Hand-over note, visit to the inspection-equipment supplier

They sell and hire diving gear to dam owners, ship surveyors and pipeline crews. They want a tethered six-thruster inspection ROV with a tilting camera and a gripper arm, to replace divers on routine jobs. They would take 120 a year. Price is mid-range: below offshore work machines, but it may not look or feel cheap.

What it has to do:
- Work at 400 m in fresh or sea water, neutral in both after trimming by the crew.
- Make 1 m/s ahead or astern. Sideways it only needs to creep.
- Look from straight up to straight down, with light where the camera looks.
- Pick up 5 kg, turn it and let go, in view of the camera and at least 300 mm ahead of the frame. The fingertips press with 100 N and open to 110 mm.

What it has to fit:
- Their console: 220 V, 2 kW at most. The stop button and earth-leakage trip are in it.
- Their tether: 12 mm thick, 400 m, 2.5 mm² cores, with a 12-pin in-line plug.
- A van and a quay trolley: 620 mm wide, 1.6 m long with the arm on, 700 mm high with the lifting point up.
- A hand davit with one hook: 150 kg at most, ready to dive. Allow 2,400 N upward for a jerk, and 1,200 N fore and aft when the tether snags.

Crews swap a failed thruster, lamp or camera on the quay with hand tools, without opening the main electronics.

Our shop is a machining and sheet-metal shop. There is money for only a few small tools, so most pieces must come from stock. Final assembly is two fitters at a bench, with a pressure pot good for 6 MPa.

---

**What the brief comes to**

At 400 m the sea presses with 4 MPa; every housing is tested at 6. At 1 m/s the 550 x 500 mm front drags about ½ × 1,025 × 1.2 × 0.275 × 1² = 170 N. The hook sees 2,400 N, the snagged tether 1,200 N. Through 400 m of tether at 9 A the cores lose 50 V, so 170 × 9 × 0.92 = 1,400 W arrives at 48 V.

**Decisions**

1. **Many small dry housings in an open frame.** One big hull would also float the machine. But two flat lids over a 400 mm bore, at the stress of the pod's lid (24 mm over a 164 mm bore), would be 58 mm thick and weigh 20 kg each, and one leak would drown everything. So each thruster and lamp, the camera, its tilt drive and the arm have their own housings and plugs, and a solid foam float gives the lift.

2. **A frame that weighs nothing in water.** Side frames, deck and base are 20 mm HDPE, slightly lighter than water. A welded metal frame would be stiffer, but needs more foam. HDPE creeps, so screws go into steel inserts and four leaning steel struts stop the frame from racking. A sideways knock as hard as the snag, 1,200 N, puts 300 × 212 / 76 = 840 N into each.

3. **The lift bypasses the foam.** The hook pulls on a bail, on a stainless post that runs freely through the float. Its foot and an 8 mm load plate clamp the deck, and the plate's arms reach out 250 mm, almost to the side frames. With all the load at their ends they see 1,200 × 180 / 1,195 = 181 MPa. 316 yields at about 205, a margin of 1.1 where lifting gear asks at least 2, so the plate is cut from duplex steel 1.4462, which yields at about 450 MPa and gives 450 / 181 = 2.5, at a higher price. The snag load bends the post at 34 MPa (1,200 N × 227 mm, section modulus about 8,070 mm³).

4. **Four level thrusters toed in 13°, two upright.** At 45° two thrusters side by side would take about 620 mm; the frame has 510 inside. At 13°, with about 90 N each (an estimate), they push 4 × 90 × cos 13° = 350 N forward but only 80 N sideways. Blade sections are symmetric, so they pull about equally both ways. The upright pair hangs from the deck, with its ducts in wells through the float.

5. **No rotating seal at 1,500 rpm.** Six fast shaft seals at 4 MPa would wear and heat. Magnet rotors drive each propeller through a closed titanium cup with a 1.5 mm wall, stressed at 4 × 15 / 1.5 = 40 MPa. The coupling slips at 5 N m; the motor gives 1.6 rated and 2.6 peak. Tilt, wrist and jaws turn at 225 rpm or less, so they keep rotary seals. Angular-contact pairs take the sea's push: 4 MPa × 616 mm² = 2,500 N on the 28 mm wrist shaft, 620 N on the 14 mm ones.

6. **The whole camera tilts.** Tilting inside a dome loses the view at the dome's flange. A flat 12 mm window at 4 MPa sees 1.2 × 4 × (34.5 / 12)² = 40 MPa, modest for toughened glass. The drive swings the camera 90° up and 110° down between pin stops. In air it needs about 2.1 kg × 9.81 × 0.09 m = 1.9 N m plus seal friction; the gearmotor gives 4. A ring light follows the lens, beside two fixed lamps.

7. **The vehicle is the shoulder.** A driven shoulder would need 50 N × 0.58 m + 44 N × 0.3 m = 42 N m in air, ten times the wrist's gearmotor. So the arm is clamped by hand between 5° up and 18° down, and the pilot aims with the thrusters. Only wrist roll (4 N m, endless through a slip ring) and jaws are driven.

8. **A screw that holds without power.** An M8 screw pushes a bronze nut, whose links close both jaws together. For 16 N m on each jaw, 118 N at its tip 135 mm out, the nut needs 790 N. At friction 0.15 that is 790 × 0.82 = 650 N mm; the motor gives 850, and the rest is for seal and bearings. The nut's 26.2 mm stroke takes 5.6 s at 225 rpm.

9. **Supply and control in one pod, wired on its lid.** Four bought 500 W converters lose about 160 W. Aluminium shoes and soft pads lead it to the tube, at about 4 K across the pads. The 190 mm tube with its 162 mm bore is stressed at 29 MPa, the 24 mm lid at 58 before its ports. Four thrusters at 6 A with lamps and controls take 28.4 A × 48 V = 1,360 W. Six at full thrust exceed the long tether, so the controller scales all thrust down together.

10. **Ballast outside.** An 8 mm keel plate (8.3 kg) and three bars (1.9 kg each) sit aft, against the arm's weight. Two more bars fit on the base for the sea. A key reaches the bars from outside.

**How 120 a year is made**

- HDPE plates and float: routed.
- Housings, caps, shafts: turned from bar or tube, ports milled, screw holes drilled in jigs.
- Saddles, yoke, jaws: milled. Brackets, cheeks, straps: laser-cut, some bent.
- Tools only where pieces run to hundreds: left and right propellers moulded in glass-filled nylon, strut feet investment-cast.
- Bought: gearmotors, magnet couplings, converters, bearings, seals, connectors, band clamps, lights, camera.

**Putting it together, and taking it apart**

1. Build each thruster from the motor outward; plug in its driver, then shut the tail.
2. In tilt, wrist and screw drives, fit front bearing and seal first, then the shaft, then the rear bearing.
3. Wire the pod in the open and slide the tube over. Pressure-test every housing.
4. Fit keel, pod saddles, arm mount and pedestals to the base; band on thrusters and pod.
5. Fit post, upright thrusters, lamps and camera to the deck. Join it by struts and side frames.
6. Plug in the yellow leads and clip the long ones to the deck. The camera's lead stands in a loop that pays out with the tilt.
7. Bolt on float, bail, arm and trim bars; plug the arm's lead into it.

A level thruster is held by two band clamps and has one plug. An upright one has to come up through its well in the float, with 1.5 mm round its duct; that is to be tried.

**Against the brief**

- 400 m: seals are rated 60 bar and connectors 600 m; to be tested at 6 MPa. There the pod's lid sees 58 × 6 / 4 = 87 MPa, and 6061-T6 yields at about 240, but the weakening by its 13 ports has to be worked out first. The float's foam still needs a grade rated for 400 m.
- 1 m/s: 350 N against 170 N without the tether, whose ½ × 1,025 × 1.2 × 0.012 = 7.4 N per metre across the flow has to be added for a length agreed with the buyer; 80 N for creeping sideways; to be tested.
- Neutral trim: to be tested in a tank.
- Camera: its swing is met, 90° up and 110° down, but straight down the arm crosses the middle of the picture, so that view is missed with the arm on. To ask the buyer: may crews take the arm off for dives that need it, cap its plug and trim afresh with ballast at the bow, where the bars have no place yet? Light: to be tested.
- 5 kg: calculated, 2 × 118 × 0.25 = 59 N of friction at the fingertips against 49 N; gripping, turning and the camera's view of it are to be tested. Held 0.87 m ahead of the upright thrusters, it pulls the bow down with up to 43 N m; the tilt this gives has to be worked out.
- Fingertips: 118 N calculated; to be tested at depth, where the seal drags most.
- Opening: met, 127 mm against 110. Reach: met, 360 mm against 300, to the middle of the closed jaws' grip with the arm lowest.
- Size: met, 550 wide, 1,449 long, 596 high with the arm level or raised, against 620, 1,600 and 700.
- Mass: 120 kg allowed for the machine; about 134 kg with keel plate and three bars, and 4 kg more with the sea's two bars, 138 of the davit's 150, is an estimate, to be weighed.
- Hook and snag loads: calculated; to be proof-tested.
- Console: met, 220 V × 9 A = 1,980 W against 2,000, with thrust shared out. Tether: its power suits, and two 5 A pins carry each 9 A; the fit of its plug and its grip on the bail are to be tested.
- Quay swaps: the pod stays shut; the camera has two bands and one plug; access to it, and to thrusters and lamps inside the frame, is to be tested.
- Tooling: met, three small tools. Price: not costed. Looks and feel, and two fitters' hours: to be judged on the first machine.

Trade-offs and open points: the eye stands aft of the mass centre, so the vehicle hangs about 11° bow down. The camera clears the raised arm by only about 3 mm; that stays open until a shorter stop groove ends its swing nearer 90° down. Fully lowered, the shut jaws hang about 100 mm below the skids, and about 150 mm when open and rolled upright, so the arm would have to be raised before landing, by hand and beside a hanging load. Instead the vehicle must land on a stand that keeps the lowered jaws off the quay. Hanging 11° bow down, the open jaws reach 150 × cos 11° + 430 × sin 11° = 229 mm below the skids' bow ends, which touch first, so the stand has to be 300 mm high. Landing with the arm lowered is missed until the stand's frame is worked out: it has to catch the bow first without tipping, and leave the arm free. The stand stays on the quay, as 596 + 300 = 896 mm would be too high for trolley and van; on it the arm is raised before the next lift.

The model below has no stand. Release waits for it, for the changes and sums named above, and for the buyer's answer about the arm, since a no would mean a new layout at the bow, and a yes a place for ballast there.

design.py (build123d, millimetres) builds the pieces and their assembly, and ends with product, the parts list, where each made piece names the folder of its shop programs. Its other words: bodies: what moves as one, the first standing still; joins: how the copies of a body hold; joints: a tree, each at 0 in the pose drawn; stops: copies that meet at the end of a range; loops: pins that close a linkage; couples: gears, screws, belts and cables; cables: drawn only; order: each copy with the way it comes from, and how far; show: about six seconds of the product at work; yearly: how many are made in a year; spec: the ratings, loads, sizes and flows of such a product; drives: what moves each axis; tools: tool points with their payload. Part 1 of 4:

FILE: design.py
"""Tethered six-thruster inspection ROV with a tilting camera and a gripper arm. The bow points to -y, port to +x."""
import math

from build123d import *


# ---------------------------------------------------------------- standard sizes
PITCH = {2.5: 0.45, 3: 0.5, 4: 0.7, 5: 0.8, 6: 1, 8: 1.25, 10: 1.5, 16: 2}
CLEARANCE = {2.5: 2.9, 3: 3.4, 4: 4.5, 5: 5.5, 6: 6.6, 8: 9, 10: 11}
CAP_HEAD = {2.5: 4.5, 3: 5.5, 4: 7, 5: 8.5, 6: 10, 8: 13, 10: 16}
NUT = {5: (8, 4.7, 6.2), 6: (10, 5.2, 7), 8: (13, 6.8, 9.2), 10: (16, 8.4, 11.4)}  # across flats, hexagon, height over the insert
THIN_NUT, HEX_HEAD = {6: 3.2, 8: 4}, {8: 5.3, 10: 6.4}
PLATE_INSERT = {5: (8, 10), 6: (10, 12)}  # the steel insert that takes a screw in the plastic plates: its outer thread, its length
INSERT_RUN_OUT = 2.5  # thread beyond an insert in a plate's edge
SHOULDER_SCREW = {8: (6, 11, 13, 5.5), 10: (8, 13, 16, 7)}  # ISO 7379: thread, its length, head, its height
SLIP, PRESS = 0.06, 0.01  # off a spigot; onto a bearing's journal and off its seat
GLAND = {1.5: (1.25, 2.1), 2: (1.5, 2.8), 3: (2.5, 3.9)}  # O-ring cord: groove depth below the sealing face, width
PORT_THREAD, PORT_PITCH, PORT_FACE = 10, 1, 21  # M10 x 1 bulkhead connector port and its spot face; the sea presses the connector onto it
CONNECTOR_STUD = 6
# bulkhead connectors with their plugs: thread, bore for the cores, hexagon, body, length, lead
UNIT_CONNECTOR = dict(thread=PORT_THREAD, bore=5.5, flats=17, d=15.5, length=40, lead=7)
MAINS_CONNECTOR = dict(thread=16, bore=10, flats=24, d=25, length=56, lead=9)
LEAD_D, MAINS_LEAD_D = UNIT_CONNECTOR["lead"], MAINS_CONNECTOR["lead"]
WIRE_D, MAINS_CORE, POWER_CORE, CORE = 3, 2.2, 1.6, 1.2  # over the insulation: 2.5, 1, 0.75 and 0.25 mm2
BLEED_THREAD, BLEED_FACE, FILLER_THREAD, FILLER_FACE = 5, 11, 8, 15
SEAM_W, SEAM_DEPTH = 1, 0.3  # the fine grooves round the housings
SHEET, BEND_R = 4, 4  # all bent brackets
BAND_T, BAND_W = 0.6, 9
CLIP_LINING, CLIP_W, CLIP_T, CLIP_REACH = 2, 12, 1.6, 14  # P-clip for a sea lead
BAR_EDGE = 2  # corner radius of drawn flat and square bar

# ---------------------------------------------------------------- frame
LENGTH, WIDTH, SIDE_T = 1000, 550, 20
INNER = WIDTH / 2 - SIDE_T
SIDE_CREST, SIDE_END, SIDE_CORNER, SIDE_EDGE = 457, 435, 75, 4
BASE_Z, BASE_T, DECK_Z, DECK_T = 10, 20, 258, 20
BASE_TOP, DECK_TOP = BASE_Z + BASE_T, DECK_Z + DECK_T
ROW_COUNT, DECK_PITCH, BASE_PITCH, SIDE_BORE = 13, 79, 70, 7
WINDOW_END, WINDOW_LOW, WINDOW_HIGH, WINDOW_CHAMFER, WINDOW_R = 465, 45, 250, 48, 45
LATTICE_LOW, LATTICE_HIGH, LATTICE_R = 290, 410, 5
LATTICE = (  # the truss openings of the upper band, from stern to bow
    ((-WINDOW_END, LATTICE_LOW), (-355, LATTICE_LOW), (-420, LATTICE_HIGH), (-440, LATTICE_HIGH), (-WINDOW_END, 385)),
    ((-385, LATTICE_HIGH), (-332, 315), (-282, LATTICE_HIGH)),
    ((-312, LATTICE_LOW), (-168, LATTICE_LOW), (-232, LATTICE_HIGH), (-248, LATTICE_HIGH)),
    ((-200, LATTICE_HIGH), (-148, 315), (-98, LATTICE_HIGH)),
    ((-128, LATTICE_LOW), (-42, LATTICE_LOW), (-42, LATTICE_HIGH), (-64, LATTICE_HIGH)),
    ((-12, LATTICE_HIGH), (-12, 316), (80, 316), (80, LATTICE_LOW), (108, LATTICE_LOW), (166, LATTICE_HIGH)),
    ((165, 345), (205, 345), (185, 385)),
    ((138, LATTICE_LOW), (238, LATTICE_LOW), (222, 320), (153, 320)),
    ((210, LATTICE_HIGH), (272, LATTICE_LOW), (318, LATTICE_LOW), (318, LATTICE_HIGH)),
    ((348, 416), (348, LATTICE_LOW), (WINDOW_END, LATTICE_LOW), (WINDOW_END, 332)))
BASE_END, BASE_BAY, BASE_BAY_X, BASE_EDGE = 440, 403, (152, 70), 3
BASE_ROUNDS = ((178, -338, 56), (172, 342, 46), (84, 262, 24), (50, 222, 20))  # x, y, radius
BASE_OPENINGS = (((233, 115), (233, -92), (112, -2), (112, 115)), ((205, -88), (112, -21), (112, -112), (165, -112)))
CLIP_Y, CLIP_LANES, TETHER_LANE, CAMERA_CLIP_Y = -110, (-56, 56, -84, 84), -28, -300  # where the long leads and the camera's are clipped to the deck
KEEL_Y, KEEL_W, KEEL_T = (140, 438), 500, 8  # the fixed ballast that makes the vehicle neutral, under the stern against the arm's weight
KEEL_SCREWS = [(x, y) for x in (-224, -90, 90, 224) for y in (KEEL_Y[0] + 15, KEEL_Y[1] - 38)]

# ---------------------------------------------------------------- float
BOW, STERN, FLOAT_CORNER, FLOAT_EDGE = -508, 497, 15, 10
CREST_Y, CREST_Z, BACK_R, NOSE_Y, NOSE_R = -50, 492, 4800, -300, 480
SLOT_W, SLOT_END = 146, -241
RELIEF_END, RELIEF_H = -205, 114  # room for the camera's tail
WELL_X, WELL_Y, WELL_D, MOUTH_R, DECK_WELL_D = 160, -15, 159, 5, 150
LAMP_X, ARCH_W, ARCH_H, ARCH_END, NOTCH_END, LAMP_DROP = 165, 96, 110, -305, -435, -345
FLOAT_BOLTS = [(s * 177, y) for y in (-268, 295) for s in (-1, 1)]
RECESS_D, RECESS_Z, FLOAT_HOLE = 42, 444, 10
FLOAT_WASHER_D, FLOAT_WASHER_T = 30, 2

# ---------------------------------------------------------------- lifting eye
EYE_Y, EYE_HOLE, RING_D, RING_Z, RING_T = 78, 80, 146, 486, 6
RING_SCREWS = [(64 * math.cos(math.radians(a)), 64 * math.sin(math.radians(a))) for a in (0, 48, 132, 180, 228, 312)]
RING_SCREW, INSERT_D, INSERT_L = 8, 14, 25
POST_W, POST_D, POST_SHELF, LUG_T, LUG_R, LUG_Y, LUG_Z, LUG_WEB = 50, 48, 208, 8, 12, 12, 235, 4
POST_FOOT, POST_BOLTS = (140, 170, 8), [(x, y) for x in (-52, 52) for y in (-65, 65)]
POST_LEAD_Y, PLUG_HOLE, LEAD_SLOT = -15, 28, 44  # the mains lead's plug passes this hole, and the lead bends to starboard in a slot so long
COUPLING_D, COUPLING_SLEEVE, COUPLING_L, COUPLING_Z, COUPLING_CLIP = 22, (25, 66, 94), 110, 138, (0.6, 16, 180)  # sleeve: diameter, from, to; clip: strip, width, height
STRAP_T, STRAP_W, STRAP_L, STRAP_GAP, BAR_A = 8, 18, 75, 1.3, 16
LOAD_PLATE_T, LOAD_BEAM, FOOT_POCKET = 8, (500, 112, 44), 17  # the load plate's arms carry the lift out to the side frames, behind the wells: span, width, y
EYE_RANGE = (-101, 98)

# ---------------------------------------------------------------- thrusters (z from the tube's tail toward the propeller)
THRUST_Z, TOE_IN, PEDESTAL_X, PEDESTAL_Y, UPRIGHT_Z = 116, 13, 173, (-185, 215), 135
TUBE_D, TUBE_BORE, TUBE_L = 64, 52, 156
TUBE_PCD, TUBE_PORT, TUBE_BLEED, TUBE_SEAMS, SPIGOT_L = 58, 27, (22, 180), (42, 52), 9
TUBE_WEB, WEB_T = 140, 6
TAIL_D, TAIL_T, TAIL_CONE_D, TAIL_TIP = 66, 10, 50, 30
NOSE_T, NOSE_D, NOSE_STEP, NOSE_END_D, NOSE_END, CUP_PCD = 6, 51, 186, 46, 240, 39
MOTOR_D, MOTOR_L, MOTOR_PCD, MOTOR_PILOT, MOTOR_SHAFT, MOTOR_SHAFT_L = 46, 96, 33, 22, 10, 28
SHAFT_START, SET_SCREW_Z, SHAFT_COLLAR = 151, 161, 23
THRUST_BEARING, THRUST_BEARING_Z, THRUST_CLIP = (20, 32, 7), 222, (19, 1.2)  # 6804, which slides in the nose
MAGNET_Z, MAGNET_L, INNER_MAGNET, OUTER_MAGNET = 259, 32, (14, 26), (31, 44)  # the coupling's rotors, with their back iron and cans
CUP_BORE, CUP_D, CUP_T, CUP_START, CUP_FLOOR, CUP_END, STUB_D, STUB_END = 27, 30, 3, 232, 292, 297, 10, 315
HUB_START, HUB_RING_L, BUSH_D, BUSH_L, BUSH_FLANGE, END_PLAY = 255, 4, 12, 8, (18, 1), 0.3
HUB_D, HUB_TIP_D, HUB_WALL, HUB_BOSS, MAGNET_STOP, DRAFT = 52, 26, 3.5, 18, 42.6, 0.8
DOGS, DOG_W, DOG_TIP_D, DOG_L, DOG_PLAY = 6, 2.6, 40, 3, 0.2  # ribs in the hub, whose ends reach into slots in the outer magnet ring
INNER_ROUND, OUTER_ROUND = HUB_WALL / 2, 1.5 * HUB_WALL  # in the hub's corners and at the blades' roots, and round its outside
PROP_D, PROP_PITCH, BLADES, BLADE_Z, BLADE_EDGE = 144, 150, 3, 276, 1.2
BLADE_ROWS = ((16, 29, 4.2), (38, 50, 4), (56, 62, 3.2), (76, 67, 2.4))  # radius, chord, thickness
DUCT_D, DUCT_EXIT_D, DUCT_BORE, DUCT_Z, DUCT_L = 165, 159, 148, 238, 78
WELL_DUCT_D, WELL_DUCT_L = 156, 56
SPIDER_T, SPOKE_W, SPOKE_HEAD, SPOKE_SCREW = 6, 6, (18, 12), 5
DRIVER_D, DRIVER_HOLES, BOARD_T, SPACER_L = 49, ((0, -20), (0, 20)), 1.6, 5
DRIVER_SOCKETS = dict(supply=(11, -11), phases=(0, 11.9), halls=(13, 11.5))
DISC_D, DISC_T, DISC_PCD, SADDLE_AT = 125, 8, 110, 87
# saddles: seat diameter, axis height, foot (length, width, thickness), rail (length, width, underside), window (length, sill, corner radius), screw, screw pitches, bands
THRUSTER_SADDLE = dict(seat=TUBE_D, axis=THRUST_Z - BASE_TOP - DISC_T, foot=(96, 50, 9), rail=(84, 26, 39), window=(70, 15, 6.5), screw=5, pitch=(82, 38), bands=(-23, 23))
HANGER_W, HANGER_T, HANGER_DROP, HANGER_FOOT, HANGER_R = 56, 16, 58, 84, 20
HANGER_SCREWS, HANGER_RECESS = [(x, y) for y in (14, 72) for x in (-10, 10)], (13, 8)  # from above, sunk into the deck

# ---------------------------------------------------------------- struts
STRUT_X, STRUT_TOP_X, STRUT_Y, STRUT_D = 228, 152, (-256, 319), 12
FOOT_L, FOOT_W, FOOT_T, FOOT_PIN, FOOT_GAP, FOOT_LUGS, FOOT_LUG_R, FOOT_SCREW = 50, 24, 4, 15, 9.4, (4.6, 6), 8, 18  # lugs: under the pin's head, tapped
ROD_END_D, ROD_END_W, ROD_END_L, STRUT_GAP = 18, 9, 36, 22

# ---------------------------------------------------------------- camera, its tilt drive, lamps
TILT_Y, TILT_Z, TILT_X, TILT_POSE, TILT_UP, TILT_DOWN = -380, 320, 63, 5, 90, 110
CAMERA_D, CAMERA_BORE, CAMERA_PCD, CAMERA_TAIL, FLARE, HEAD_D, CAMERA_L = 78, 66, 72, 70, (140, 163), 95, 175
CAMERA_WEB, CAMERA_MOUTH, CAMERA_GLASS, CAMERA_SEAL, BEZEL_PCD, BEZEL_LIP = 155, 62, (76, 12), 67, 87, 4
BOSS_D, BOSS_L, CAP_T, BOSS_PORT = 50, 34, 8, -20
MODULE_A, MODULE_L, MODULE_PITCH, LENS_D, LENS_L, RING_LIGHT = 44, 80, 36, 40, 18, (43, 60, 3)
CAMERA_SADDLE = dict(seat=CAMERA_D, axis=55, foot=(72, 44, 6), rail=(66, 24, 11.5), window=(50, 0, 0), screw=4, pitch=(60, 34), bands=(-19, 19))
CRADLE_R, CRADLE_SHIFT, CRADLE_PCD, CRADLE_HUB = 28, -10, 21, (39, 6)
STOP_R, STOP_PIN, STOP_GROOVE = 16, (4, 10), (4.2, 3.5)  # a dowel in the shaft's hub and its groove in the nose, which end the swing
TILT_D, TILT_BORE, TILT_PCD, TILT_L, TILT_PORT, TILT_WEB = 52, 40, 46, 92, 15, 78
TILT_CAP_T, TILT_FOOT, TILT_SCREWS, TILT_POCKET = 6, 42, ((-16, 30), (16, 30)), 14
GEARED_D, GEARED_L, GEARED_PCD, GEARED_PILOT, TANG, SMALL_WEB = 36, 60, 28, 18, (8, 4, 5.5), 5
DRIVE_POCKET = (9, TANG[1] + 0.05, 1.1)  # length, width, corner radius
# Bearing cartridges, from their inner end: bearing, seal, the ring that backs it, first bearing's place, shoulder between the two, length. Each holds two
# angular-contact bearings back to back, because the sea pushes the shaft in: at 400 m with 620 N on the small ones and 2,500 N on the wrist
SMALL_STACK = dict(bearing=(12, 21, 5), seal=(14, 24, 5), backing=(17, 24, 1.5), first=8, between=3, length=28, clip=(11.5, 1))  # 71801
WRIST_STACK = dict(bearing=(25, 37, 7), seal=(28, 42, 7), backing=(30, 42, 1.5), first=2, between=20, length=45, clip=(23.9, 1.2))  # 71805
LAMP_Z, LAMP_FACE, LAMP_D, LAMP_BODY_D, LAMP_L, LAMP_HEAD, LAMP_PCD = 315, -530, 62, 57, 98, 66, 55
LAMP_GLASS, LAMP_SEAL, REFLECTOR, LED_D, LED_T, LED_PAD, LED_PITCH, LAMP_FIX = (47, 8), 39, (29, 35, 16), 27, 3, 0.3, 20, 19
LAMP_BRACKET_W, LAMP_FOOT, LAMP_SCREWS = 56, 36, ((-18, 24), (18, 24))

# ---------------------------------------------------------------- arm (z from the mount's pivot toward the jaws)
ARM_Y, ARM_Z, ARM_POSE, ARM_UP, ARM_DOWN = -310, 111, 4, 5, 18
MOUNT_W, MOUNT_Y, MOUNT_T = 124, (-385, -258), 8
MOUNT_SCREWS = [(x, y) for x in (-51, 51) for y in (-373, -322, -270)] + [(-15, -373), (15, -373)]
CHEEK_T, CHEEK_R, CHEEK_FOOT, CHEEK_SCREWS, CLAMP_R, CLAMP_SLOT = 8, 28, (-45, 62), (-30, 8, 46), 34, 8.2
KNUCKLE_A, KNUCKLE_PLAY, KNUCKLE_END, NECK_PILOT, NECK_PCD = 52, 0.1, 56, (20, 4), 43
NECK_FLANGE, NECK_D, NECK_END, SOCKET_D, SOCKET_START, SOCKET_SCREW = 6, 34, 120, 44, 100, 109
WRIST_D, WRIST_SCREW, WRIST_SEAL_Z, WRIST_SEAM, NOSE_SEAM = 66, 240, 228, 201, 261
# Where radial screws pass, a bore is wider than its O-ring, which meets the wall only on the cone behind them
RELIEF, RELIEF_CONE, WRIST_STEP, COLLAR_STEP = 2, 2.5, 236, 278
ARM_CAP, WRIST_START, WRIST_END, WRIST_WEB, WRIST_PORT, WRIST_PORT_ANGLE, WRIST_BLEED = 130, 138, 247, 200, 184, 52, (192, 213)
WRIST_NOSE, SLIP_RING, SLIP_PEG, WIRE_WAY, WEB_WAY = 221, (12, 24, 33, 12), (3, 5), 8.5, 21.5
COLLAR_D, COLLAR, COLLAR_BORE, COLLAR_SCREW, HUB_L, COLLAR_BLEED, FILLER = 74, (267, 302), 60, 274, 21, (295, 205), (319, 200)
BARREL_D, BARREL_CONE, BARREL_STEP, FRONT_D, BARREL_BORE, BARREL_PCD = 64, 328, 368, 61, 47, 54
BARREL_WEB, BARREL_END, BARREL_SEAMS = 387, 402, (354, 363)
YOKE_T, YOKE_W, YOKE_H, YOKE_GAP, YOKE_SLOT, YOKE_NOSE_R, BRIDGE = 6, 30, 38, 26.4, 12, 12, 5.5
JAW_PIVOT, JAW_POSE, JAW_OPEN, JAW_T, JAW_PIN, KNUCKLE_R, LAP_R = 504, 15, 32, 26, 8, 10, 12.5
HEEL, HEEL_R, HEEL_PIN, LINK_L, LINK_W, LINK_T, LINK_GAP, SLEEVE_D = (-3, 37), 8, 8, 48, 11, 3, 0.2, 8
HEEL_SPACER_D, HEEL_SPACERS = 12, (6, 9)
JAW_BACK = ((30, 36), (64, 40), (106, 27), (135, -3))  # waist, crown, shoulder, tip
JAW_GRIP = ((130, -6), (74, 17), (14, 1.5))  # tip, hollow, root
JAW_THROAT = (-3, 18)
JAW_WINDOW = ((14, 11), (50, 22), (50, 30), (14, 30))
FINGER_T, FINGER_START, FORK_T, FORK_GAP, FORK_START, FORK_ROOT = 12, 88, 31, 15, 64, 98
RIB_D, RIB_COUNT, RIB_SPAN = 3, 15, (0.3, 0.87)
LEAD_SCREW, SCREW_TIP, NUT_L, NUT_W = 8, 6, 14, 24

# ---------------------------------------------------------------- electronics pod and trim
POD_D, POD_BORE, POD_SEAT, POD_L, POD_Y, POD_Z, POD_PCD = 190, 162, 164, 440, -140, 144, 177
LID_T, LID_SPIGOT, LID_RECESS, LID_GROOVES, LID_WASHER = 18, 22, (138, 16), (7, 15), 0.6
POD_SLIP = 0.18  # off the spigots of lid and end cap, which are hard anodised like their seats
# the lid's ports, +x to starboard: six thrusters, two lamps, camera, tilt drive, arm, depth gauge
LID_PORTS = [(s * x, y) for x, y in ((58, -16), (36, 36), (48, 12), (12, 36)) for s in (1, -1)] + [(0, 58), (24, 12), (-24, 12), (0, 12)]
MAINS_PORT, VENT_AT = (26, -48), (0, 40)
ANODE_AT, ANODE_D, ANODE_T = (-28, -48), 50, 14
POD_SADDLE = dict(seat=POD_D, axis=POD_Z - BASE_TOP, foot=(64, 100, 6), rail=(50, 60, 13.5), window=(26, 0, 0), screw=6, pitch=(44, 80), bands=(0,))
POD_SADDLE_Y = (-65, 160)
TRAY_W, TRAY_NECK, TRAY_L, TRAY_FOOT, TRAY_SCREWS = 161, 96, 400, 36, ((-30, 24), (30, 24))
TRAY_WAY, TRAY_WAYS, GROMMET = 69, (52, 210), (8, 11, 15)  # wire holes: x, y; their grommets
TRAY_EARTH, LID_EARTH, EARTH_WASHER, EARTH_LUG = (-10, 24), (-12, -48), 0.5, (0.8, 14, 4.4)
CONVERTER, CONVERTER_PITCH, CONVERTER_AT = (60, 176, 46), 150, [(x, y) for y in (122, 305) for x in (-31, 31)]
SHOE, SHOE_X, SHOE_Y, SHOE_PITCH = (120, 28), (63, 69), (136, 300), 90  # length and height; inner face and screws
SHOE_GAP, GAP_PAD = 0.85, (116, 24, 1)  # a soft pad on each shoe is squeezed into its gap to the tube
DUMP, DUMP_AT, DUMP_PITCH = (50, 29, 15), 381, (39.7, 21.4)  # the brake resistor, of the common 50 W size
PROBE, PROBE_AT = (24, 8, 2), (0, -61)
BOARD_SIZE, POD_BOARD_T, BOARD_PITCH, POWER_AT, CONTROL_AT = (132, 140), 2, (124, 130), 130, 290
# sockets on the boards, whose +x is port and +y the stern; outlets go in the order of the thrusters, lamps and motors
POWER_STUDS, POWER_LINK = dict(plus=(0, -18), minus=(0, -50)), (0, 58)
POWER_OUTLETS = [(x, y) for y in (-44, 44, 0) for x in (-42, 42)]
CONTROL_SOCKETS = dict(link=(0, -58), tether=(-38, -63), gauge=(24, -58), leak=(44, -58), camera=(0, 58), brake=(21, 60))
LAMP_SOCKETS, MOTOR_SOCKETS = ((-42, 58), (42, 58), (-20, 58)), ((-42, 30), (4, 30))
# Trim bars, all in the open: three under the deck's stern for fresh water, and two more on the base beside the pod for the sea
WEIGHT, WEIGHT_PITCH, WEIGHT_BORE = (30, 200, 40), 70, 7
STERN_TRIM, SEA_TRIM = (414, 447, 480), [(x, 30) for x in (-100, 100)]

# ---------------------------------------------------------------- sizes that follow from the others
DOWN = Rot(180, 0, 0)
BELOW = (Align.CENTER, Align.CENTER, Align.MAX)
ABOVE = (Align.CENTER, Align.CENTER, Align.MIN)
SPIDER_Z = NOSE_END + CUP_T
HUB_FLOOR, HUB_END = CUP_END + BUSH_FLANGE[1] + END_PLAY, STUB_END - BUSH_FLANGE[1] - END_PLAY
FRONT_START = BARREL_END - SPIGOT_L
YOKE_START = FRONT_START + SMALL_STACK["length"]
LED_Z = LAMP_L - REFLECTOR[2] + LED_PAD
LID_FLOOR = LID_SPIGOT - LID_RECESS[1]
TILT_NOSE = TILT_L - SPIGOT_L + 1
CRADLE_Z = TILT_NOSE + SMALL_STACK["length"] + 1 + CRADLE_HUB[1]
CAMERA_RISE = CRADLE_R + SHEET + CAMERA_SADDLE["axis"]
STRUT_RISE = DECK_Z - BASE_TOP - 2 * FOOT_PIN
STRUT_SPAN = math.hypot(STRUT_X - STRUT_TOP_X, STRUT_RISE)
LINK_LEVELS = (YOKE_H / 2 + LINK_GAP, YOKE_H / 2 + 2 * LINK_GAP + LINK_T)
SLEEVE_L = round(LINK_LEVELS[1] + LINK_T + LINK_GAP - YOKE_GAP / 2 + 0.1, 1)


def heel_at(angle):
    """The heel pin of a jaw that is open by this angle, from the pivot: along the arm, across it."""
    return tuple(Vector(HEEL).rotate(Axis.Z, angle))[:2]


def nut_at(angle):
    """The nut's place along the arm for jaws that are open by this angle."""
    along, across = heel_at(angle)
    return JAW_PIVOT + along - math.sqrt(LINK_L**2 - across**2)


NUT_WAY = (round(nut_at(JAW_OPEN) - NUT_L / 2, 1), round(nut_at(0) + NUT_L / 2, 1))


# ---------------------------------------------------------------- places
def facing(origin, z, x):
    return Location(Plane(origin, x, z))


def circle(pcd, count, z, start=0):
    return [Rot(0, 0, start + 360 * k / count) * Pos(pcd / 2, 0, z) for k in range(count)]


def radial(d, z, angle=0):
    return Rot(0, 0, angle) * Pos(d / 2, 0, z) * Rot(0, 90, 0)


def grid(pitch, z):
    return [Pos(i * pitch[0] / 2, j * pitch[1] / 2, z) for i in (-1, 1) for j in (-1, 1)]


def each(outer, inner):
    return [a * b for a in outer for b in inner]


def turned_over(places):
    return [place * DOWN for place in places]


def spot_face(d, face):
    """The diameter at which a flat of this size lies wholly in a round body."""
    return math.floor(math.sqrt(d**2 - face**2) * 5) / 5


def row(pitch):
    return [pitch * (k - ROW_COUNT // 2) for k in range(ROW_COUNT)]


def duct_screws(d):
    """Two screws for each of the four spokes, on a circle of this diameter."""
    return [radial(d, SPIDER_Z + SPIDER_T / 2, 45 + 90 * k) * Pos(0, s * SPOKE_SCREW, 0) for k in range(4) for s in (-1, 1)]


DUCT_SCREWS, WELL_DUCT_SCREWS = duct_screws(DUCT_D - 1), duct_screws(WELL_DUCT_D - 1)
SIDES = [facing((s * INNER, 0, 0), (s, 0, 0), (0, s, 0)) for s in (-1, 1)]
SIDE_HOLES = [Pos(u, z, SIDE_T) for pitch, z in ((BASE_PITCH, BASE_Z + BASE_T / 2), (DECK_PITCH, DECK_Z + DECK_T / 2)) for u in row(pitch)]
# level thrusters: starboard bow, port bow, starboard stern, port stern; then the upright ones, starboard and port
PEDESTALS = [Pos(s * PEDESTAL_X, y, BASE_TOP) * Rot(0, 0, math.copysign(90 + s * TOE_IN, y)) for y in PEDESTAL_Y for s in (-1, 1)]
HANGERS = [Pos(s * WELL_X, WELL_Y - THRUSTER_SADDLE["axis"], DECK_Z) * DOWN for s in (-1, 1)]
SADDLES = [p * Pos(0, 0, DISC_T) for p in PEDESTALS] + [h * facing((0, 0, HANGER_DROP), (0, -1, 0), (0, 0, -1)) for h in HANGERS]
UPRIGHT_SHIFT = DECK_Z - HANGER_DROP - UPRIGHT_Z
THRUSTERS = [saddle * facing((-along, 0, THRUSTER_SADDLE["axis"]), (1, 0, 0), (0, 1, 0)) * Rot(0, 0, clock)
             for saddle, along, clock in zip(SADDLES, [SADDLE_AT] * 4 + [UPRIGHT_SHIFT] * 2, (0, 90, 90, 0, 45, 45))]
RIGHT_HANDED, LEFT_HANDED = (0, 3, 4), (1, 2, 5)
STRUT_FEET = [place for y in STRUT_Y for s in (-1, 1) for place in (Pos(s * STRUT_X, y, BASE_TOP), Pos(s * STRUT_TOP_X, y, DECK_Z) * Rot(0, 180, 0))]
STRUTS = [facing((s * STRUT_X, y, BASE_TOP + FOOT_PIN), (s * (STRUT_TOP_X - STRUT_X), 0, STRUT_RISE), (0, 1, 0)) for y in STRUT_Y for s in (-1, 1)]
STRUT_ENDS = each(STRUTS, (Pos(), Pos(0, 0, STRUT_SPAN) * DOWN))
*CLIPS, TETHER_CLIP = [facing((x + math.copysign(CLIP_REACH, x), CLIP_Y, DECK_Z), (0, 0, -1), (-x, 0, 0)) for x in (*CLIP_LANES, TETHER_LANE)]
CLIPS += [facing((-SLOT_W / 2, CAMERA_CLIP_Y - CLIP_REACH, DECK_Z + DECK_T / 2), (1, 0, 0), (0, 1, 0))]
WEIGHTS = [Pos(0, y, DECK_Z) * DOWN * Rot(0, 0, 90) for y in STERN_TRIM]
POST = Pos(0, EYE_Y, DECK_TOP)
COUPLING_SEAT = POST * facing((0, 0, COUPLING_CLIP[2]), (0, -1, 0), (1, 0, 0))
BAIL = [POST * facing((s * (POST_W / 2), LUG_Y, LUG_Z), (s, 0, 0), (0, 0, 1)) for s in (-1, 1)]
TILT = facing((TILT_X - TILT_CAP_T, TILT_Y, TILT_Z), (-1, 0, 0), (0, 0, -1))
CRADLE = Pos(0, TILT_Y, TILT_Z) * Rot(-TILT_POSE, 0, 0)
CAMERA_SEAT = CRADLE * Pos(0, -CRADLE_SHIFT, CRADLE_R + SHEET) * Rot(0, 0, -90)
CAMERA = CRADLE * facing((0, CAMERA_TAIL, CAMERA_RISE), (0, -1, 0), (0, 0, -1))
TILT_OUTPUT = TILT * Rot(0, 0, TILT_POSE)
LAMP_BACK = LAMP_FACE + LAMP_L + LAMP_GLASS[1] + BEZEL_LIP
LAMPS = [facing((s * LAMP_X, LAMP_BACK, LAMP_Z), (0, -1, 0), (1, 0, 0)) for s in (-1, 1)]
LAMP_BRACKETS = [Pos(s * LAMP_X, LAMP_BACK, DECK_TOP) for s in (-1, 1)]
TILT_BRACKET = Pos(TILT_X, TILT_Y, DECK_TOP) * Rot(0, 0, -90)
ARM = Pos(0, ARM_Y, ARM_Z) * Rot(90 - ARM_POSE, 0, 0)
CHEEKS = [facing((x, ARM_Y, ARM_Z), (-1, 0, 0), (0, -1, 0)) for x in (-KNUCKLE_A / 2, KNUCKLE_A / 2 + CHEEK_T)]
JAW_PLANE = ARM * facing((0, 0, JAW_PIVOT), (0, 1, 0), (0, 0, 1))
JAW_SIDES = [JAW_PLANE, JAW_PLANE * DOWN]  # port, starboard
NUT_PLACE = Pos(nut_at(JAW_POSE) - JAW_PIVOT, 0, 0)
LINK_ANGLE = math.degrees(math.asin(heel_at(JAW_POSE)[1] / LINK_L))
LINK_PAIRS = [side * NUT_PLACE * Rot(0, 0, LINK_ANGLE) for side in JAW_SIDES]
POD = facing((0, POD_Y, POD_Z), (0, 1, 0), (-1, 0, 0))
LIDS = [POD, POD * Pos(0, 0, POD_L) * Rot(0, 180, 0)]  # the lid toward the bow, the end cap toward the stern
TRAY = POD * facing((0, SHEET / 2, LID_FLOOR), (0, -1, 0), (1, 0, 0))
TRAY_TOP = TRAY * Rot(0, 180, 0)
POD_SADDLES = [Pos(0, y, BASE_TOP) * Rot(0, 0, 90) for y in POD_SADDLE_Y]
TUBE_PORT_AT = radial(spot_face(TUBE_D, PORT_FACE), TUBE_PORT, 45)
TUBE_BLEED_AT = radial(spot_face(TUBE_D, BLEED_FACE), *TUBE_BLEED)
TILT_PORT_AT = radial(spot_face(TILT_D, PORT_FACE), TILT_PORT)
BOSS_PORT_AT = radial(spot_face(BOSS_D, PORT_FACE), BOSS_PORT)
WRIST_PORT_AT = radial(spot_face(WRIST_D, PORT_FACE), WRIST_PORT, WRIST_PORT_ANGLE)
WRIST_BLEED_AT = radial(spot_face(WRIST_D, BLEED_FACE), *WRIST_BLEED)
COLLAR_BLEED_AT = radial(spot_face(COLLAR_D, BLEED_FACE), *COLLAR_BLEED)
FILLER_AT = radial(spot_face(BARREL_D, FILLER_FACE), *FILLER)
*LID_PORTS_AT, MAINS_PORT_AT, VENT_PORT_AT, ANODE_SEAT = [Pos(x, y, -LID_T) * DOWN for x, y in (*LID_PORTS, MAINS_PORT, VENT_AT, ANODE_AT)]
WRIST_SCREWS = [radial(WRIST_D - 0.8, WRIST_SCREW, 30 + 60 * k) for k in range(6)]
SOCKET_SCREWS = [radial(SOCKET_D, SOCKET_SCREW, 90 * k) for k in range(4)]
COLLAR_SCREWS = [radial(COLLAR_D, COLLAR_SCREW, 60 + 120 * k) for k in range(3)]


# ---------------------------------------------------------------- features
def rod(d, top, bottom):
    return Solid.make_cylinder(d / 2, top - bottom, Plane.XY.offset(bottom))


class PlainHole(BasePartObject):
    """A hole that runs down from its place."""

    def __init__(self, d, depth):
        super().__init__(rod(d, 0, -depth), mode=Mode.SUBTRACT)


class TappedHole(BasePartObject):
    """A blind thread, with its core hole two pitches deeper."""

    def __init__(self, d, depth):
        super().__init__(rod(d, 0, -depth).fuse(rod(round(d - PITCH[d], 1), 0, -depth - 2 * PITCH[d])), mode=Mode.SUBTRACT)


class BoredHole(BasePartObject):
    """A clearance hole with a counterbore for a cap screw."""

    def __init__(self, d, depth, bore):
        super().__init__(rod(CLEARANCE[d], 0, -depth).fuse(rod(round(CAP_HEAD[d] * 1.09, 1), 0, -bore)), mode=Mode.SUBTRACT)


class SunkHole(BasePartObject):
    """A clearance hole with a countersink for ISO 10642; it runs on upward by 'over' on a curved face."""

    def __init__(self, d, depth, over=0):
        top = 1.12 * d + over
        cone = Solid.make_cone(d / 4, top, top - d / 4, Plane.XY.offset(d / 4 - 1.12 * d))
        super().__init__(cone.fuse(rod(CLEARANCE[d], 0, -depth)), mode=Mode.SUBTRACT)


class Port(BasePartObject):
    """A tapped port with a spot face in a round wall."""

    def __init__(self, thread, face, depth):
        super().__init__(rod(face, 5, 0).fuse(rod(thread, 0, -depth)), mode=Mode.SUBTRACT)


def half_section(*corners):
    """The half section of a turned piece through corners (diameter, z) or (diameter, z, chamfer)."""
    points = [Vector(c[0] / 2, 0, c[1]) for c in corners]
    outline = []
    for k, (corner, point) in enumerate(zip(corners, points)):
        neighbours = (points[k - 1], points[(k + 1) % len(points)])
        outline += [point + (n - point).normalized() * corner[2] for n in neighbours] if len(corner) > 2 else [point]
    return Face(Wire.make_polygon(outline))


def with_rounds(section, radius, *corners):
    """A half section with these of its corners (diameter, z) rounded."""
    return section.fillet_2d(radius, [section.vertices().sort_by_distance((d / 2, 0, z))[0] for d, z in corners])


def groove_root(bore, cord):
    return bore - 2 * GLAND[cord][0]


def groove(bore, cord, z, way=1, slip=SLIP):
    """The corners of an O-ring groove about z on a spigot for this bore, in the way that the section runs."""
    half = way * GLAND[cord][1] / 2
    return (bore - slip, z - half), (groove_root(bore, cord), z - half), (groove_root(bore, cord), z + half), (bore - slip, z + half)


def spigot(bore, z, way=1):
    """The corners of a sealed spigot, from its shoulder at z to its tip."""
    return (bore - SLIP, z), *groove(bore, 2, z + way * SPIGOT_L / 2, way), (bore - SLIP, z + way * (SPIGOT_L - 0.5), 0.6)


def seams(d, places):
    """The corners of fine grooves in a diameter, on a section that runs toward +z."""
    return [(d - 2 * depth, z + along) for z in places for depth, along in ((0, 0), (SEAM_DEPTH, 0), (SEAM_DEPTH, SEAM_W), (0, SEAM_W))]


def stations(stack, start):
    """Where a cartridge's two bearings and its seal's backing ring begin."""
    first = start + stack["first"]
    return first, first + stack["bearing"][2] + stack["between"], start + stack["length"] - stack["seal"][2] - stack["backing"][2]


def cartridge_bore(stack, start):
    """The corners of a cartridge's bore, from the seal inward."""
    (_, outer, width), seal = stack["bearing"], stack["seal"][1]
    first, second, backing = stations(stack, start)
    seat, shoulder = outer - PRESS, outer - (3 if outer < 30 else 6)
    return ((seal, start + stack["length"], 0.4), (seal, backing), (seat, backing), (seat, second), (shoulder, second), (shoulder, first + width), (seat, first + width), (seat, start, 0.4))


def journal(stack, start):
    """The corners of a shaft in its cartridge, from the retaining ring to the seal's land."""
    (bore, _, width), (root, clip) = stack["bearing"], stack["clip"]
    first, second, _ = stations(stack, start)
    d = bore + PRESS
    return (d, first - clip - 0.1), (root, first - clip - 0.1), (root, first), (d, first), (d, second + width), (stack["seal"][0], second + width, 0.3)


def rounded(points, radius):
    face = Face(Wire.make_polygon(points))
    return face.fillet_2d(radius, face.vertices())


def mirrored(points):
    return [(-x, y) for x, y in reversed(points)]


def angle_section(height, foot, width):
    """A bent angle across x: its upright stands on y = 0, its foot lies on z = 0."""
    face = Face(Wire.make_polygon([(-width / 2, y, z) for y, z in ((0, 0), (foot, 0), (foot, SHEET), (SHEET, SHEET), (SHEET, height), (0, height))]))
    for corner, radius in ((0, BEND_R + SHEET), (SHEET, BEND_R)):
        face = face.fillet_2d(radius, [v for v in face.vertices() if abs(v.Y - corner) + abs(v.Z - corner) < 1e-6])
    return face


def on_upright(x, z):
    return facing((x, SHEET, z), (0, 1, 0), (1, 0, 0))


# ---------------------------------------------------------------- frame
def side_outline():
    """The side frame seen from outside: outline, large window and truss openings."""
    half = LENGTH / 2
    with BuildSketch() as outline:
        with BuildLine():
            Polyline((-half, SIDE_END), (-half, 0), (half, 0), (half, SIDE_END))
            ThreePointArc((half, SIDE_END), (0, SIDE_CREST), (-half, SIDE_END))
        make_face()
        fillet(outline.vertices(), SIDE_CORNER)
        end, low, cut = WINDOW_END, WINDOW_LOW, WINDOW_CHAMFER
        window = Face(Wire.make_polygon([(cut - end, low), (end - cut, low), (end, low + cut), (end, WINDOW_HIGH), (-end, WINDOW_HIGH), (-end, low + cut)]))
        window = window.fillet_2d(WINDOW_R, window.vertices().group_by(Axis.Y)[-1])
        add(window.fillet_2d(2 * LATTICE_R, [v for v in window.vertices() if v.Y < low + cut + 1]), mode=Mode.SUBTRACT)
        for opening in LATTICE:
            add(rounded(opening, LATTICE_R), mode=Mode.SUBTRACT)
    return outline.sketch


def make_side_frame():
    with BuildPart() as side:
        extrude(side_outline(), SIDE_T, dir=(0, 0, 1))
        fillet(side.faces().filter_by(Plane.XY).edges(), SIDE_EDGE)
        with Locations(SIDE_HOLES):
            BoredHole(6, SIDE_T, SIDE_BORE)
    return side.part


def edge_holes(pitch, z):
    return [facing((s * INNER, y, z), (s, 0, 0), (0, 1, 0)) for s in (-1, 1) for y in row(pitch)]


def plan(places, z):
    return [Pos(p.position.X, p.position.Y, z) for p in places]


DISC_SCREWS = each(PEDESTALS, circle(DISC_PCD, 8, DISC_T))
FOOT_SCREWS = each(STRUT_FEET, [Pos(0, s * FOOT_SCREW, FOOT_T) for s in (-1, 1)])
POD_SADDLE_SCREWS = each(POD_SADDLES, grid(POD_SADDLE["pitch"], POD_SADDLE["foot"][2]))
WEIGHT_HOLES = [Pos(0, s * WEIGHT_PITCH / 2, WEIGHT[2]) for s in (-1, 1)]
MOUNT_FIXING = [Pos(x, y, BASE_TOP + MOUNT_T) for x, y in MOUNT_SCREWS]
KEEL_FIXING = [Pos(x, y, BASE_Z - KEEL_T) * DOWN for x, y in KEEL_SCREWS]
HANGER_FIXING = plan(each(HANGERS, [Pos(p) for p in HANGER_SCREWS]), DECK_TOP)
LAMP_FIXING = each(LAMP_BRACKETS, [Pos(x, y, SHEET) for x, y in LAMP_SCREWS])
TILT_FIXING = [TILT_BRACKET * Pos(x, y, SHEET) for x, y in TILT_SCREWS]
LOW_FEET, HIGH_FEET = ([p for p in FOOT_SCREWS if (p.position.Z > DECK_Z / 2) == high] for high in (False, True))
# The plates' inserts by the size of their screws: in the faces, and in the edges
BASE_INSERTS = {5: plan(DISC_SCREWS + LOW_FEET, BASE_TOP),
                6: plan(POD_SADDLE_SCREWS + MOUNT_FIXING + each([Pos(p) for p in SEA_TRIM], WEIGHT_HOLES), BASE_TOP) + turned_over(plan(KEEL_FIXING, BASE_Z))}
DECK_INSERTS = {5: turned_over(plan([*HIGH_FEET, *CLIPS[:-1], TETHER_CLIP], DECK_Z)), 6: plan(LAMP_FIXING + TILT_FIXING, DECK_TOP) + turned_over(plan(each(WEIGHTS, WEIGHT_HOLES), DECK_Z))}
BASE_EDGE_INSERTS = {5: [], 6: edge_holes(BASE_PITCH, BASE_Z + BASE_T / 2)}
DECK_EDGE_INSERTS = {5: CLIPS[-1:], 6: edge_holes(DECK_PITCH, DECK_Z + DECK_T / 2)}


def with_insert_holes(plate, sole, in_faces, in_edges):
    """A plate whose underside lies at this height in the frame, tapped for its inserts."""
    with BuildPart() as tapped_plate:
        add(plate)
        for screw, (outer, length) in PLATE_INSERT.items():
            with Locations(each([Pos(0, 0, -sole)], in_faces[screw])):
                PlainHole(outer, plate.bounding_box().max.Z)
            if in_edges[screw]:
                with Locations(each([Pos(0, 0, -sole)], in_edges[screw])):
                    TappedHole(outer, length + INSERT_RUN_OUT)
    return tapped_plate.part


def lead_slot():
    """The mains lead's way through deck and load plate, from the post's middle."""
    return Pos(-LEAD_SLOT / 2, POST_LEAD_Y) * SlotCenterToCenter(LEAD_SLOT, PLUG_HOLE, mode=Mode.PRIVATE)


def make_base_plate():
    wide, narrow = BASE_BAY_X
    with BuildPart() as base:
        with BuildSketch():
            with BuildLine():
                Polyline((-wide, -BASE_END), (-INNER, -BASE_END), (-INNER, BASE_END), (INNER, BASE_END), (INNER, -BASE_END), (wide, -BASE_END))
                Line((-narrow, -BASE_BAY), (narrow, -BASE_BAY))
                for s in (-1, 1):
                    TangentArc((s * narrow, -BASE_BAY), (s * wide, -BASE_END), tangent=(s, 0))
            make_face()
            for x, y, radius in BASE_ROUNDS:
                with Locations((-x, y), (x, y)):
                    Circle(radius, mode=Mode.SUBTRACT)
            for opening in BASE_OPENINGS:
                add([rounded(opening, 14), rounded(mirrored(opening), 14)], mode=Mode.SUBTRACT)
        extrude(amount=BASE_T, dir=(0, 0, 1))
        fillet([edge for opening in base.faces().sort_by(Axis.Z)[-1].inner_wires() for edge in opening.edges()], BASE_EDGE)
    return with_insert_holes(base.part, BASE_Z, BASE_INSERTS, BASE_EDGE_INSERTS)


def float_plan(slot_end, bow=BOW):
    """The outline that float and deck share, with the camera slot."""
    with BuildSketch() as outline:
        with Locations((0, (STERN + bow) / 2)):
            Rectangle(2 * INNER, STERN - bow)
        with Locations((0, slot_end - LENGTH / 2)):
            SlotOverall(LENGTH, SLOT_W, rotation=90, mode=Mode.SUBTRACT)
        fillet([v for v in outline.vertices() if v.Y < bow + 1 or v.Y > STERN - 1], FLOAT_CORNER)
    return outline.sketch


def make_deck():
    with BuildPart() as deck:
        with BuildSketch():
            add(float_plan(RELIEF_END))
            with Locations([(s * LAMP_X, NOTCH_END - 50) for s in (-1, 1)]):
                RectangleRounded(ARCH_W, 100, 12, mode=Mode.SUBTRACT)
            with Locations([(s * WELL_X, WELL_Y) for s in (-1, 1)]):
                Circle(DECK_WELL_D / 2, mode=Mode.SUBTRACT)
            with Locations([(s * LAMP_X, LAMP_DROP) for s in (-1, 1)]):
                SlotOverall(70, 20, rotation=90, mode=Mode.SUBTRACT)  # lamp leads
            add(Pos(0, EYE_Y) * lead_slot(), mode=Mode.SUBTRACT)
        extrude(amount=DECK_T, dir=(0, 0, 1))
        with Locations(plan([Pos(p) for p in FLOAT_BOLTS] + [POST * Pos(p) for p in POST_BOLTS], DECK_T)):
            PlainHole(CLEARANCE[8], DECK_T)
        with Locations(plan(HANGER_FIXING, DECK_T)):
            PlainHole(*HANGER_RECESS)
            PlainHole(CLEARANCE[6], DECK_T)
    return with_insert_holes(deck.part, DECK_Z, DECK_INSERTS, DECK_EDGE_INSERTS)


def float_profile():
    """The float from the side: a long back and a sharper nose, as (y, z) on the deck."""
    lean = math.asin((NOSE_Y - CREST_Y) / BACK_R)
    back = Vector(CREST_Y, CREST_Z - DECK_TOP - BACK_R)
    knee = back + Vector(math.sin(lean), math.cos(lean)) * BACK_R
    nose = knee - Vector(math.sin(lean), math.cos(lean)) * NOSE_R
    on = lambda centre, radius, y: Vector(y, centre.Y + math.sqrt(radius**2 - (y - centre.X) ** 2))
    aft, fore = STERN + 5, BOW - 5
    with BuildSketch(Plane.YZ) as profile:
        with BuildLine():
            ThreePointArc(on(back, BACK_R, aft), on(back, BACK_R, CREST_Y), knee)
            ThreePointArc(knee, on(nose, NOSE_R, (NOSE_Y + fore) / 2), on(nose, NOSE_R, fore))
            Polyline(on(nose, NOSE_R, fore), (fore, 0), (aft, 0), on(back, BACK_R, aft))
        make_face()
    return profile.sketch


def make_float():
    height = CREST_Z - DECK_TOP
    with BuildPart() as block:
        extrude(float_plan(SLOT_END), height + 1, dir=(0, 0, 1))
        extrude(float_profile(), WIDTH, both=True, mode=Mode.INTERSECT)
        fillet([e for e in block.edges() if e.bounding_box().min.Z > height / 2 and not (e.geom_type == GeomType.LINE and abs(e.center().Y - NOSE_Y) < 1)], FLOAT_EDGE)
        with Locations([(s * WELL_X, WELL_Y, height) for s in (-1, 1)]):
            PlainHole(WELL_D, height)
        with Locations([(x, y, height) for x, y in FLOAT_BOLTS]):
            PlainHole(RECESS_D, CREST_Z - RECESS_Z)
        mouths = [(s * WELL_X, WELL_Y, WELL_D / 2) for s in (-1, 1)] + [(x, y, RECESS_D / 2) for x, y in FLOAT_BOLTS]
        fillet([e for e in block.edges() if e.bounding_box().min.Z > RECESS_Z - DECK_TOP + 1
                and any(all(abs(math.hypot((e @ t).X - x, (e @ t).Y - y) - r) < 0.01 for t in (0.1, 0.6)) for x, y, r in mouths)], MOUTH_R)
        with BuildSketch(Plane.XZ.offset(-ARCH_END)):
            with Locations([(s * LAMP_X, 0) for s in (-1, 1)]):
                SlotOverall(2 * ARCH_H, ARCH_W, rotation=90)
        extrude(amount=ARCH_END - BOW, mode=Mode.SUBTRACT)
        arches = [e for e in block.edges() if e.bounding_box().min.Z + e.bounding_box().max.Z > 1 and abs(abs(e.center().X) - LAMP_X) < ARCH_W / 2 + 1 and e.center().Z < ARCH_H + 1]
        fillet([e for e in arches if abs(e.center().Y - ARCH_END) < 0.01], 12)
        fillet([e for e in block.edges() if abs(e.center().Y - BOW) < 0.01 and 1 < e.center().Z < ARCH_H + 1 and abs(abs(e.center().X) - LAMP_X) < ARCH_W / 2 + 1], MOUTH_R)
        with BuildSketch():
            with Locations((0, RELIEF_END - SLOT_W * 0.75)):
                SlotOverall(1.5 * SLOT_W, SLOT_W, rotation=90)
        extrude(amount=RELIEF_H, mode=Mode.SUBTRACT)
        with BuildSketch():
            with Locations((0, EYE_Y)):
                RectangleRounded(POST_FOOT[0] + 4, POST_FOOT[1] + 4, 20)  # over the post's foot
        extrude(amount=FOOT_POCKET, mode=Mode.SUBTRACT)
        with BuildSketch():
            with Locations((TILT_X, TILT_Y)):
                RectangleRounded(2 * TILT_FOOT + 8, TILT_D + 12, 11)  # over the tilt bracket's foot
        extrude(amount=TILT_POCKET, mode=Mode.SUBTRACT)
        with Locations([(x, y, height) for x, y in FLOAT_BOLTS]):
            PlainHole(FLOAT_HOLE, height)
        with Locations((0, EYE_Y, height + 1)):
            PlainHole(RING_D + 1, CREST_Z + 1 - RING_Z)
            PlainHole(EYE_HOLE, height + 1)
        with Locations([(x, EYE_Y + y, RING_Z - DECK_TOP) for x, y in RING_SCREWS]):
            PlainHole(INSERT_D + 0.2, INSERT_L)
    return block.part


def make_keel_plate():
    with BuildPart() as keel:
        with BuildSketch():
            with Locations((0, sum(KEEL_Y) / 2)):
                RectangleRounded(KEEL_W, KEEL_Y[1] - KEEL_Y[0], 10)
            for x, y, radius in BASE_ROUNDS[1:]:
                with Locations((-x, y), (x, y)):
                    Circle(radius, mode=Mode.SUBTRACT)
        extrude(amount=KEEL_T)
        with Locations([Pos(p) * DOWN for p in KEEL_SCREWS]):
            SunkHole(6, KEEL_T)
    return keel.part


def make_trim_weight():
    with BuildPart() as weight:
        Box(*WEIGHT, align=ABOVE)
        fillet(weight.edges().filter_by(Axis.Y), BAR_EDGE)
        with Locations(WEIGHT_HOLES):
            BoredHole(6, WEIGHT[2], WEIGHT_BORE)
    return weight.part


def make_strut():
    length = STRUT_SPAN - 2 * STRUT_GAP
    with BuildPart() as strut:
        revolve(half_section((0, 0), (STRUT_D, 0, 1), (STRUT_D, length, 1), (0, length)), Axis.Z)
        with Locations(DOWN, Pos(0, 0, length)):
            TappedHole(6, 18)
    return strut.part

def make_strut_foot():
    with BuildPart() as foot:
        with BuildSketch():
            SlotOverall(FOOT_L, FOOT_W, rotation=90)
        extrude(amount=FOOT_T)
        for s, thickness in zip((1, -1), FOOT_LUGS):
            with BuildSketch(Plane.XZ.offset(s * FOOT_GAP / 2)):
                Rectangle(2 * FOOT_LUG_R, FOOT_PIN, align=(Align.CENTER, Align.MIN))
                with Locations((0, FOOT_PIN)):
                    Circle(FOOT_LUG_R)
            extrude(amount=s * thickness)
        fillet([edge for lug in foot.faces().filter_by(Plane.XY).sort_by(Axis.Z)[-1].inner_wires() for edge in lug.edges()], 1)
        with Locations([(0, s * FOOT_SCREW, FOOT_T) for s in (-1, 1)]):
            PlainHole(CLEARANCE[5], FOOT_T)
        for s, d, thickness in zip((-1, 1), (6.2, 6), FOOT_LUGS):
            with Locations(facing((0, s * (FOOT_GAP / 2 + thickness), FOOT_PIN), (0, s, 0), (1, 0, 0))):
                PlainHole(d, thickness)
    return foot.part


# ---------------------------------------------------------------- lifting eye
def make_lifting_post():
    with BuildPart() as post:
        with Locations((0, 0, POST_FOOT[2])):
            Box(POST_W, POST_D, POST_SHELF - POST_FOOT[2], align=ABOVE)
        with BuildSketch(Plane.YZ):
            with Locations((LUG_Y, LUG_Z)):
                Circle(LUG_R)
                Rectangle(2 * LUG_R, LUG_Z - POST_SHELF, align=(Align.CENTER, Align.MAX))
        extrude(amount=POST_W / 2, both=True)
        for floor, depth in ((POST_SHELF, 2 * LUG_R - LUG_WEB), (LUG_Z - 4, 2 * LUG_R)):
            with BuildSketch(Plane.XZ):
                with Locations((0, floor)):
                    RectangleRounded(POST_W - 2 * LUG_T, POST_W, 6.5, align=(Align.CENTER, Align.MIN))
            extrude(amount=-depth, mode=Mode.SUBTRACT)
        with Locations((0, -POST_D / 4, 0)):
            Box(POST_W - 2 * LUG_T, POST_D / 2, POST_SHELF, align=ABOVE, mode=Mode.SUBTRACT)  # channel for the coupling and its lead
        with Locations([facing((s * POST_W / 2, LUG_Y, LUG_Z), (s, 0, 0), (0, 0, 1)) for s in (-1, 1)]):
            PlainHole(8, LUG_T)
        with Locations(POST.inverse() * COUPLING_SEAT):
            TappedHole(4, 9)
    return post.part


def post_plate(thickness, way, arms=None):
    """The post's foot and the load plate, which clamp the deck between them."""
    with BuildPart() as plate:
        with BuildSketch():
            RectangleRounded(*POST_FOOT[:2], 18)
            if arms:
                with Locations((0, arms[2])):
                    RectangleRounded(*arms[:2], 18)
            with Locations(POST_BOLTS):
                Circle(CLEARANCE[8] / 2, mode=Mode.SUBTRACT)
            add(way, mode=Mode.SUBTRACT)
        extrude(amount=thickness)
    return plate.part


def make_post_foot():
    return post_plate(POST_FOOT[2], Pos(0, POST_LEAD_Y) * Circle(PLUG_HOLE / 2))


def make_load_plate():
    return post_plate(LOAD_PLATE_T, lead_slot(), LOAD_BEAM)


def make_eye_ring():
    with BuildPart() as ring:
        with BuildSketch():
            Circle(RING_D / 2)
            Circle(EYE_HOLE / 2, mode=Mode.SUBTRACT)
            with Locations(RING_SCREWS):
                Circle(CLEARANCE[RING_SCREW] / 2, mode=Mode.SUBTRACT)
        extrude(amount=RING_T)
    return ring.part


def make_eye_strap():
    with BuildPart() as strap:
        with BuildSketch():
            with Locations((STRAP_L / 2 + 4, 0)):
                RectangleRounded(STRAP_L + 8, STRAP_W, 4)
            Circle(LUG_R)
        extrude(amount=STRAP_T)
        with Locations((0, 0, STRAP_T)):
            PlainHole(10.2, STRAP_T)
        with Locations((STRAP_L, 0, STRAP_T)):
            PlainHole(CLEARANCE[6], STRAP_T)
    return strap.part


def make_eye_bar():
    length = POST_W + 2 * STRAP_GAP
    with BuildPart() as bar:
        with BuildSketch():
            RectangleRounded(BAR_A, BAR_A, BAR_EDGE)
        extrude(amount=length)
        with Locations(DOWN, Pos(0, 0, length)):
            TappedHole(6, 15)
    return bar.part


# ---------------------------------------------------------------- saddles and brackets
def saddle(seat, axis, foot, rail, window, screw, pitch, bands):
    """A cradle along x whose rail the band clamps pass under."""
    lip = axis - math.sqrt((seat / 2) ** 2 - (rail[1] / 2 - 1) ** 2)
    with BuildPart() as body:
        with BuildSketch():
            RectangleRounded(*foot[:2], 4)
        extrude(amount=foot[2])
        Box(*rail[:2], lip, align=ABOVE)
        with Locations((0, 0, axis)):
            Cylinder(seat / 2, foot[0], rotation=(0, 90, 0), mode=Mode.SUBTRACT)
        with BuildSketch(Plane.XZ) as opening:
            with Locations((0, (window[1] + rail[2]) / 2)):
                Rectangle(window[0], rail[2] - window[1])
            if window[2]:
                fillet(opening.vertices(), window[2])
        extrude(amount=foot[1], both=True, mode=Mode.SUBTRACT)
        with Locations(grid(pitch, foot[2])):
            PlainHole(CLEARANCE[screw], foot[2])
    return body.part


def make_thruster_saddle():
    return saddle(**THRUSTER_SADDLE)


def make_camera_saddle():
    return saddle(**CAMERA_SADDLE)


def make_pod_saddle():
    return saddle(**POD_SADDLE)


def make_pedestal_disc():
    with BuildPart() as disc:
        Cylinder(DISC_D / 2, DISC_T, align=ABOVE)
        with Locations(circle(DISC_PCD, 8, DISC_T)):
            PlainHole(CLEARANCE[5], DISC_T)
        with Locations(grid(THRUSTER_SADDLE["pitch"], DISC_T)):
            PlainHole(5, DISC_T)
    return disc.part


def make_thruster_hanger():
    along, across = THRUSTER_SADDLE["pitch"]
    drop = HANGER_DROP + THRUSTER_SADDLE["foot"][0] / 2
    with BuildPart() as hanger:
        with BuildSketch(Plane.YZ) as profile:
            Polygon((0, 0), (HANGER_FOOT, 0), (HANGER_FOOT, HANGER_T), (HANGER_T, HANGER_T), (HANGER_T, drop), (0, drop), align=None)
            fillet(profile.vertices().sort_by_distance((HANGER_T, HANGER_T))[0], HANGER_R)
        extrude(amount=HANGER_W / 2, both=True)
        for_saddle = [facing((i * across / 2, 0, HANGER_DROP + j * along / 2), (0, -1, 0), (1, 0, 0)) for j in (-1, 1) for i in (-1, 1)]
        for d, places in ((5, for_saddle), (6, [Pos(p) * DOWN for p in HANGER_SCREWS])):  # the threads are blind in the knee, and pass through the legs
            with Locations(places[:2]):
                TappedHole(d, HANGER_T - 2)
            with Locations(places[2:]):
                PlainHole(d, HANGER_T)
    return hanger.part


def make_lamp_bracket():
    axis = LAMP_Z - DECK_TOP
    with BuildPart() as bracket:
        extrude(angle_section(axis + 18, LAMP_FOOT, LAMP_BRACKET_W), LAMP_BRACKET_W, dir=(1, 0, 0))
        with Locations(on_upright(0, axis)):
            PlainHole(PORT_FACE + 1, SHEET)
        with Locations([on_upright(s * LAMP_FIX, axis) for s in (-1, 1)]):
            PlainHole(CLEARANCE[5], SHEET)
        with Locations([(x, y, SHEET) for x, y in LAMP_SCREWS]):
            PlainHole(CLEARANCE[6], SHEET)
    return bracket.part


def make_tilt_bracket():
    axis = TILT_Z - DECK_TOP
    with BuildPart() as bracket:
        extrude(angle_section(axis + TILT_D / 2, TILT_FOOT, TILT_D), TILT_D, dir=(1, 0, 0))
        with Locations(each([on_upright(0, axis)], circle(TILT_PCD, 4, 0, 45))):
            PlainHole(CLEARANCE[3], SHEET)
        with Locations([(x, y, SHEET) for x, y in TILT_SCREWS]):
            PlainHole(CLEARANCE[6], SHEET)
    return bracket.part


CRADLE_X = CRADLE_Z + SHEET + TILT_CAP_T - TILT_X  # the cradle's outer face, from the centre line


def make_camera_cradle():
    along, across = CAMERA_SADDLE["pitch"]
    axis, width = CRADLE_R + SHEET, CAMERA_SADDLE["foot"][0]
    with BuildPart() as cradle:
        extrude(angle_section(axis + 18, CRADLE_X + across / 2 + 7, width), width, dir=(1, 0, 0))
        with Locations(each([on_upright(CRADLE_SHIFT, axis)], circle(CRADLE_PCD, 4, 0, 45))):
            PlainHole(CLEARANCE[4], SHEET)
        with Locations(each([Pos(0, CRADLE_X, 0)], grid((along, across), SHEET))):
            PlainHole(4, SHEET)
    return cradle.part
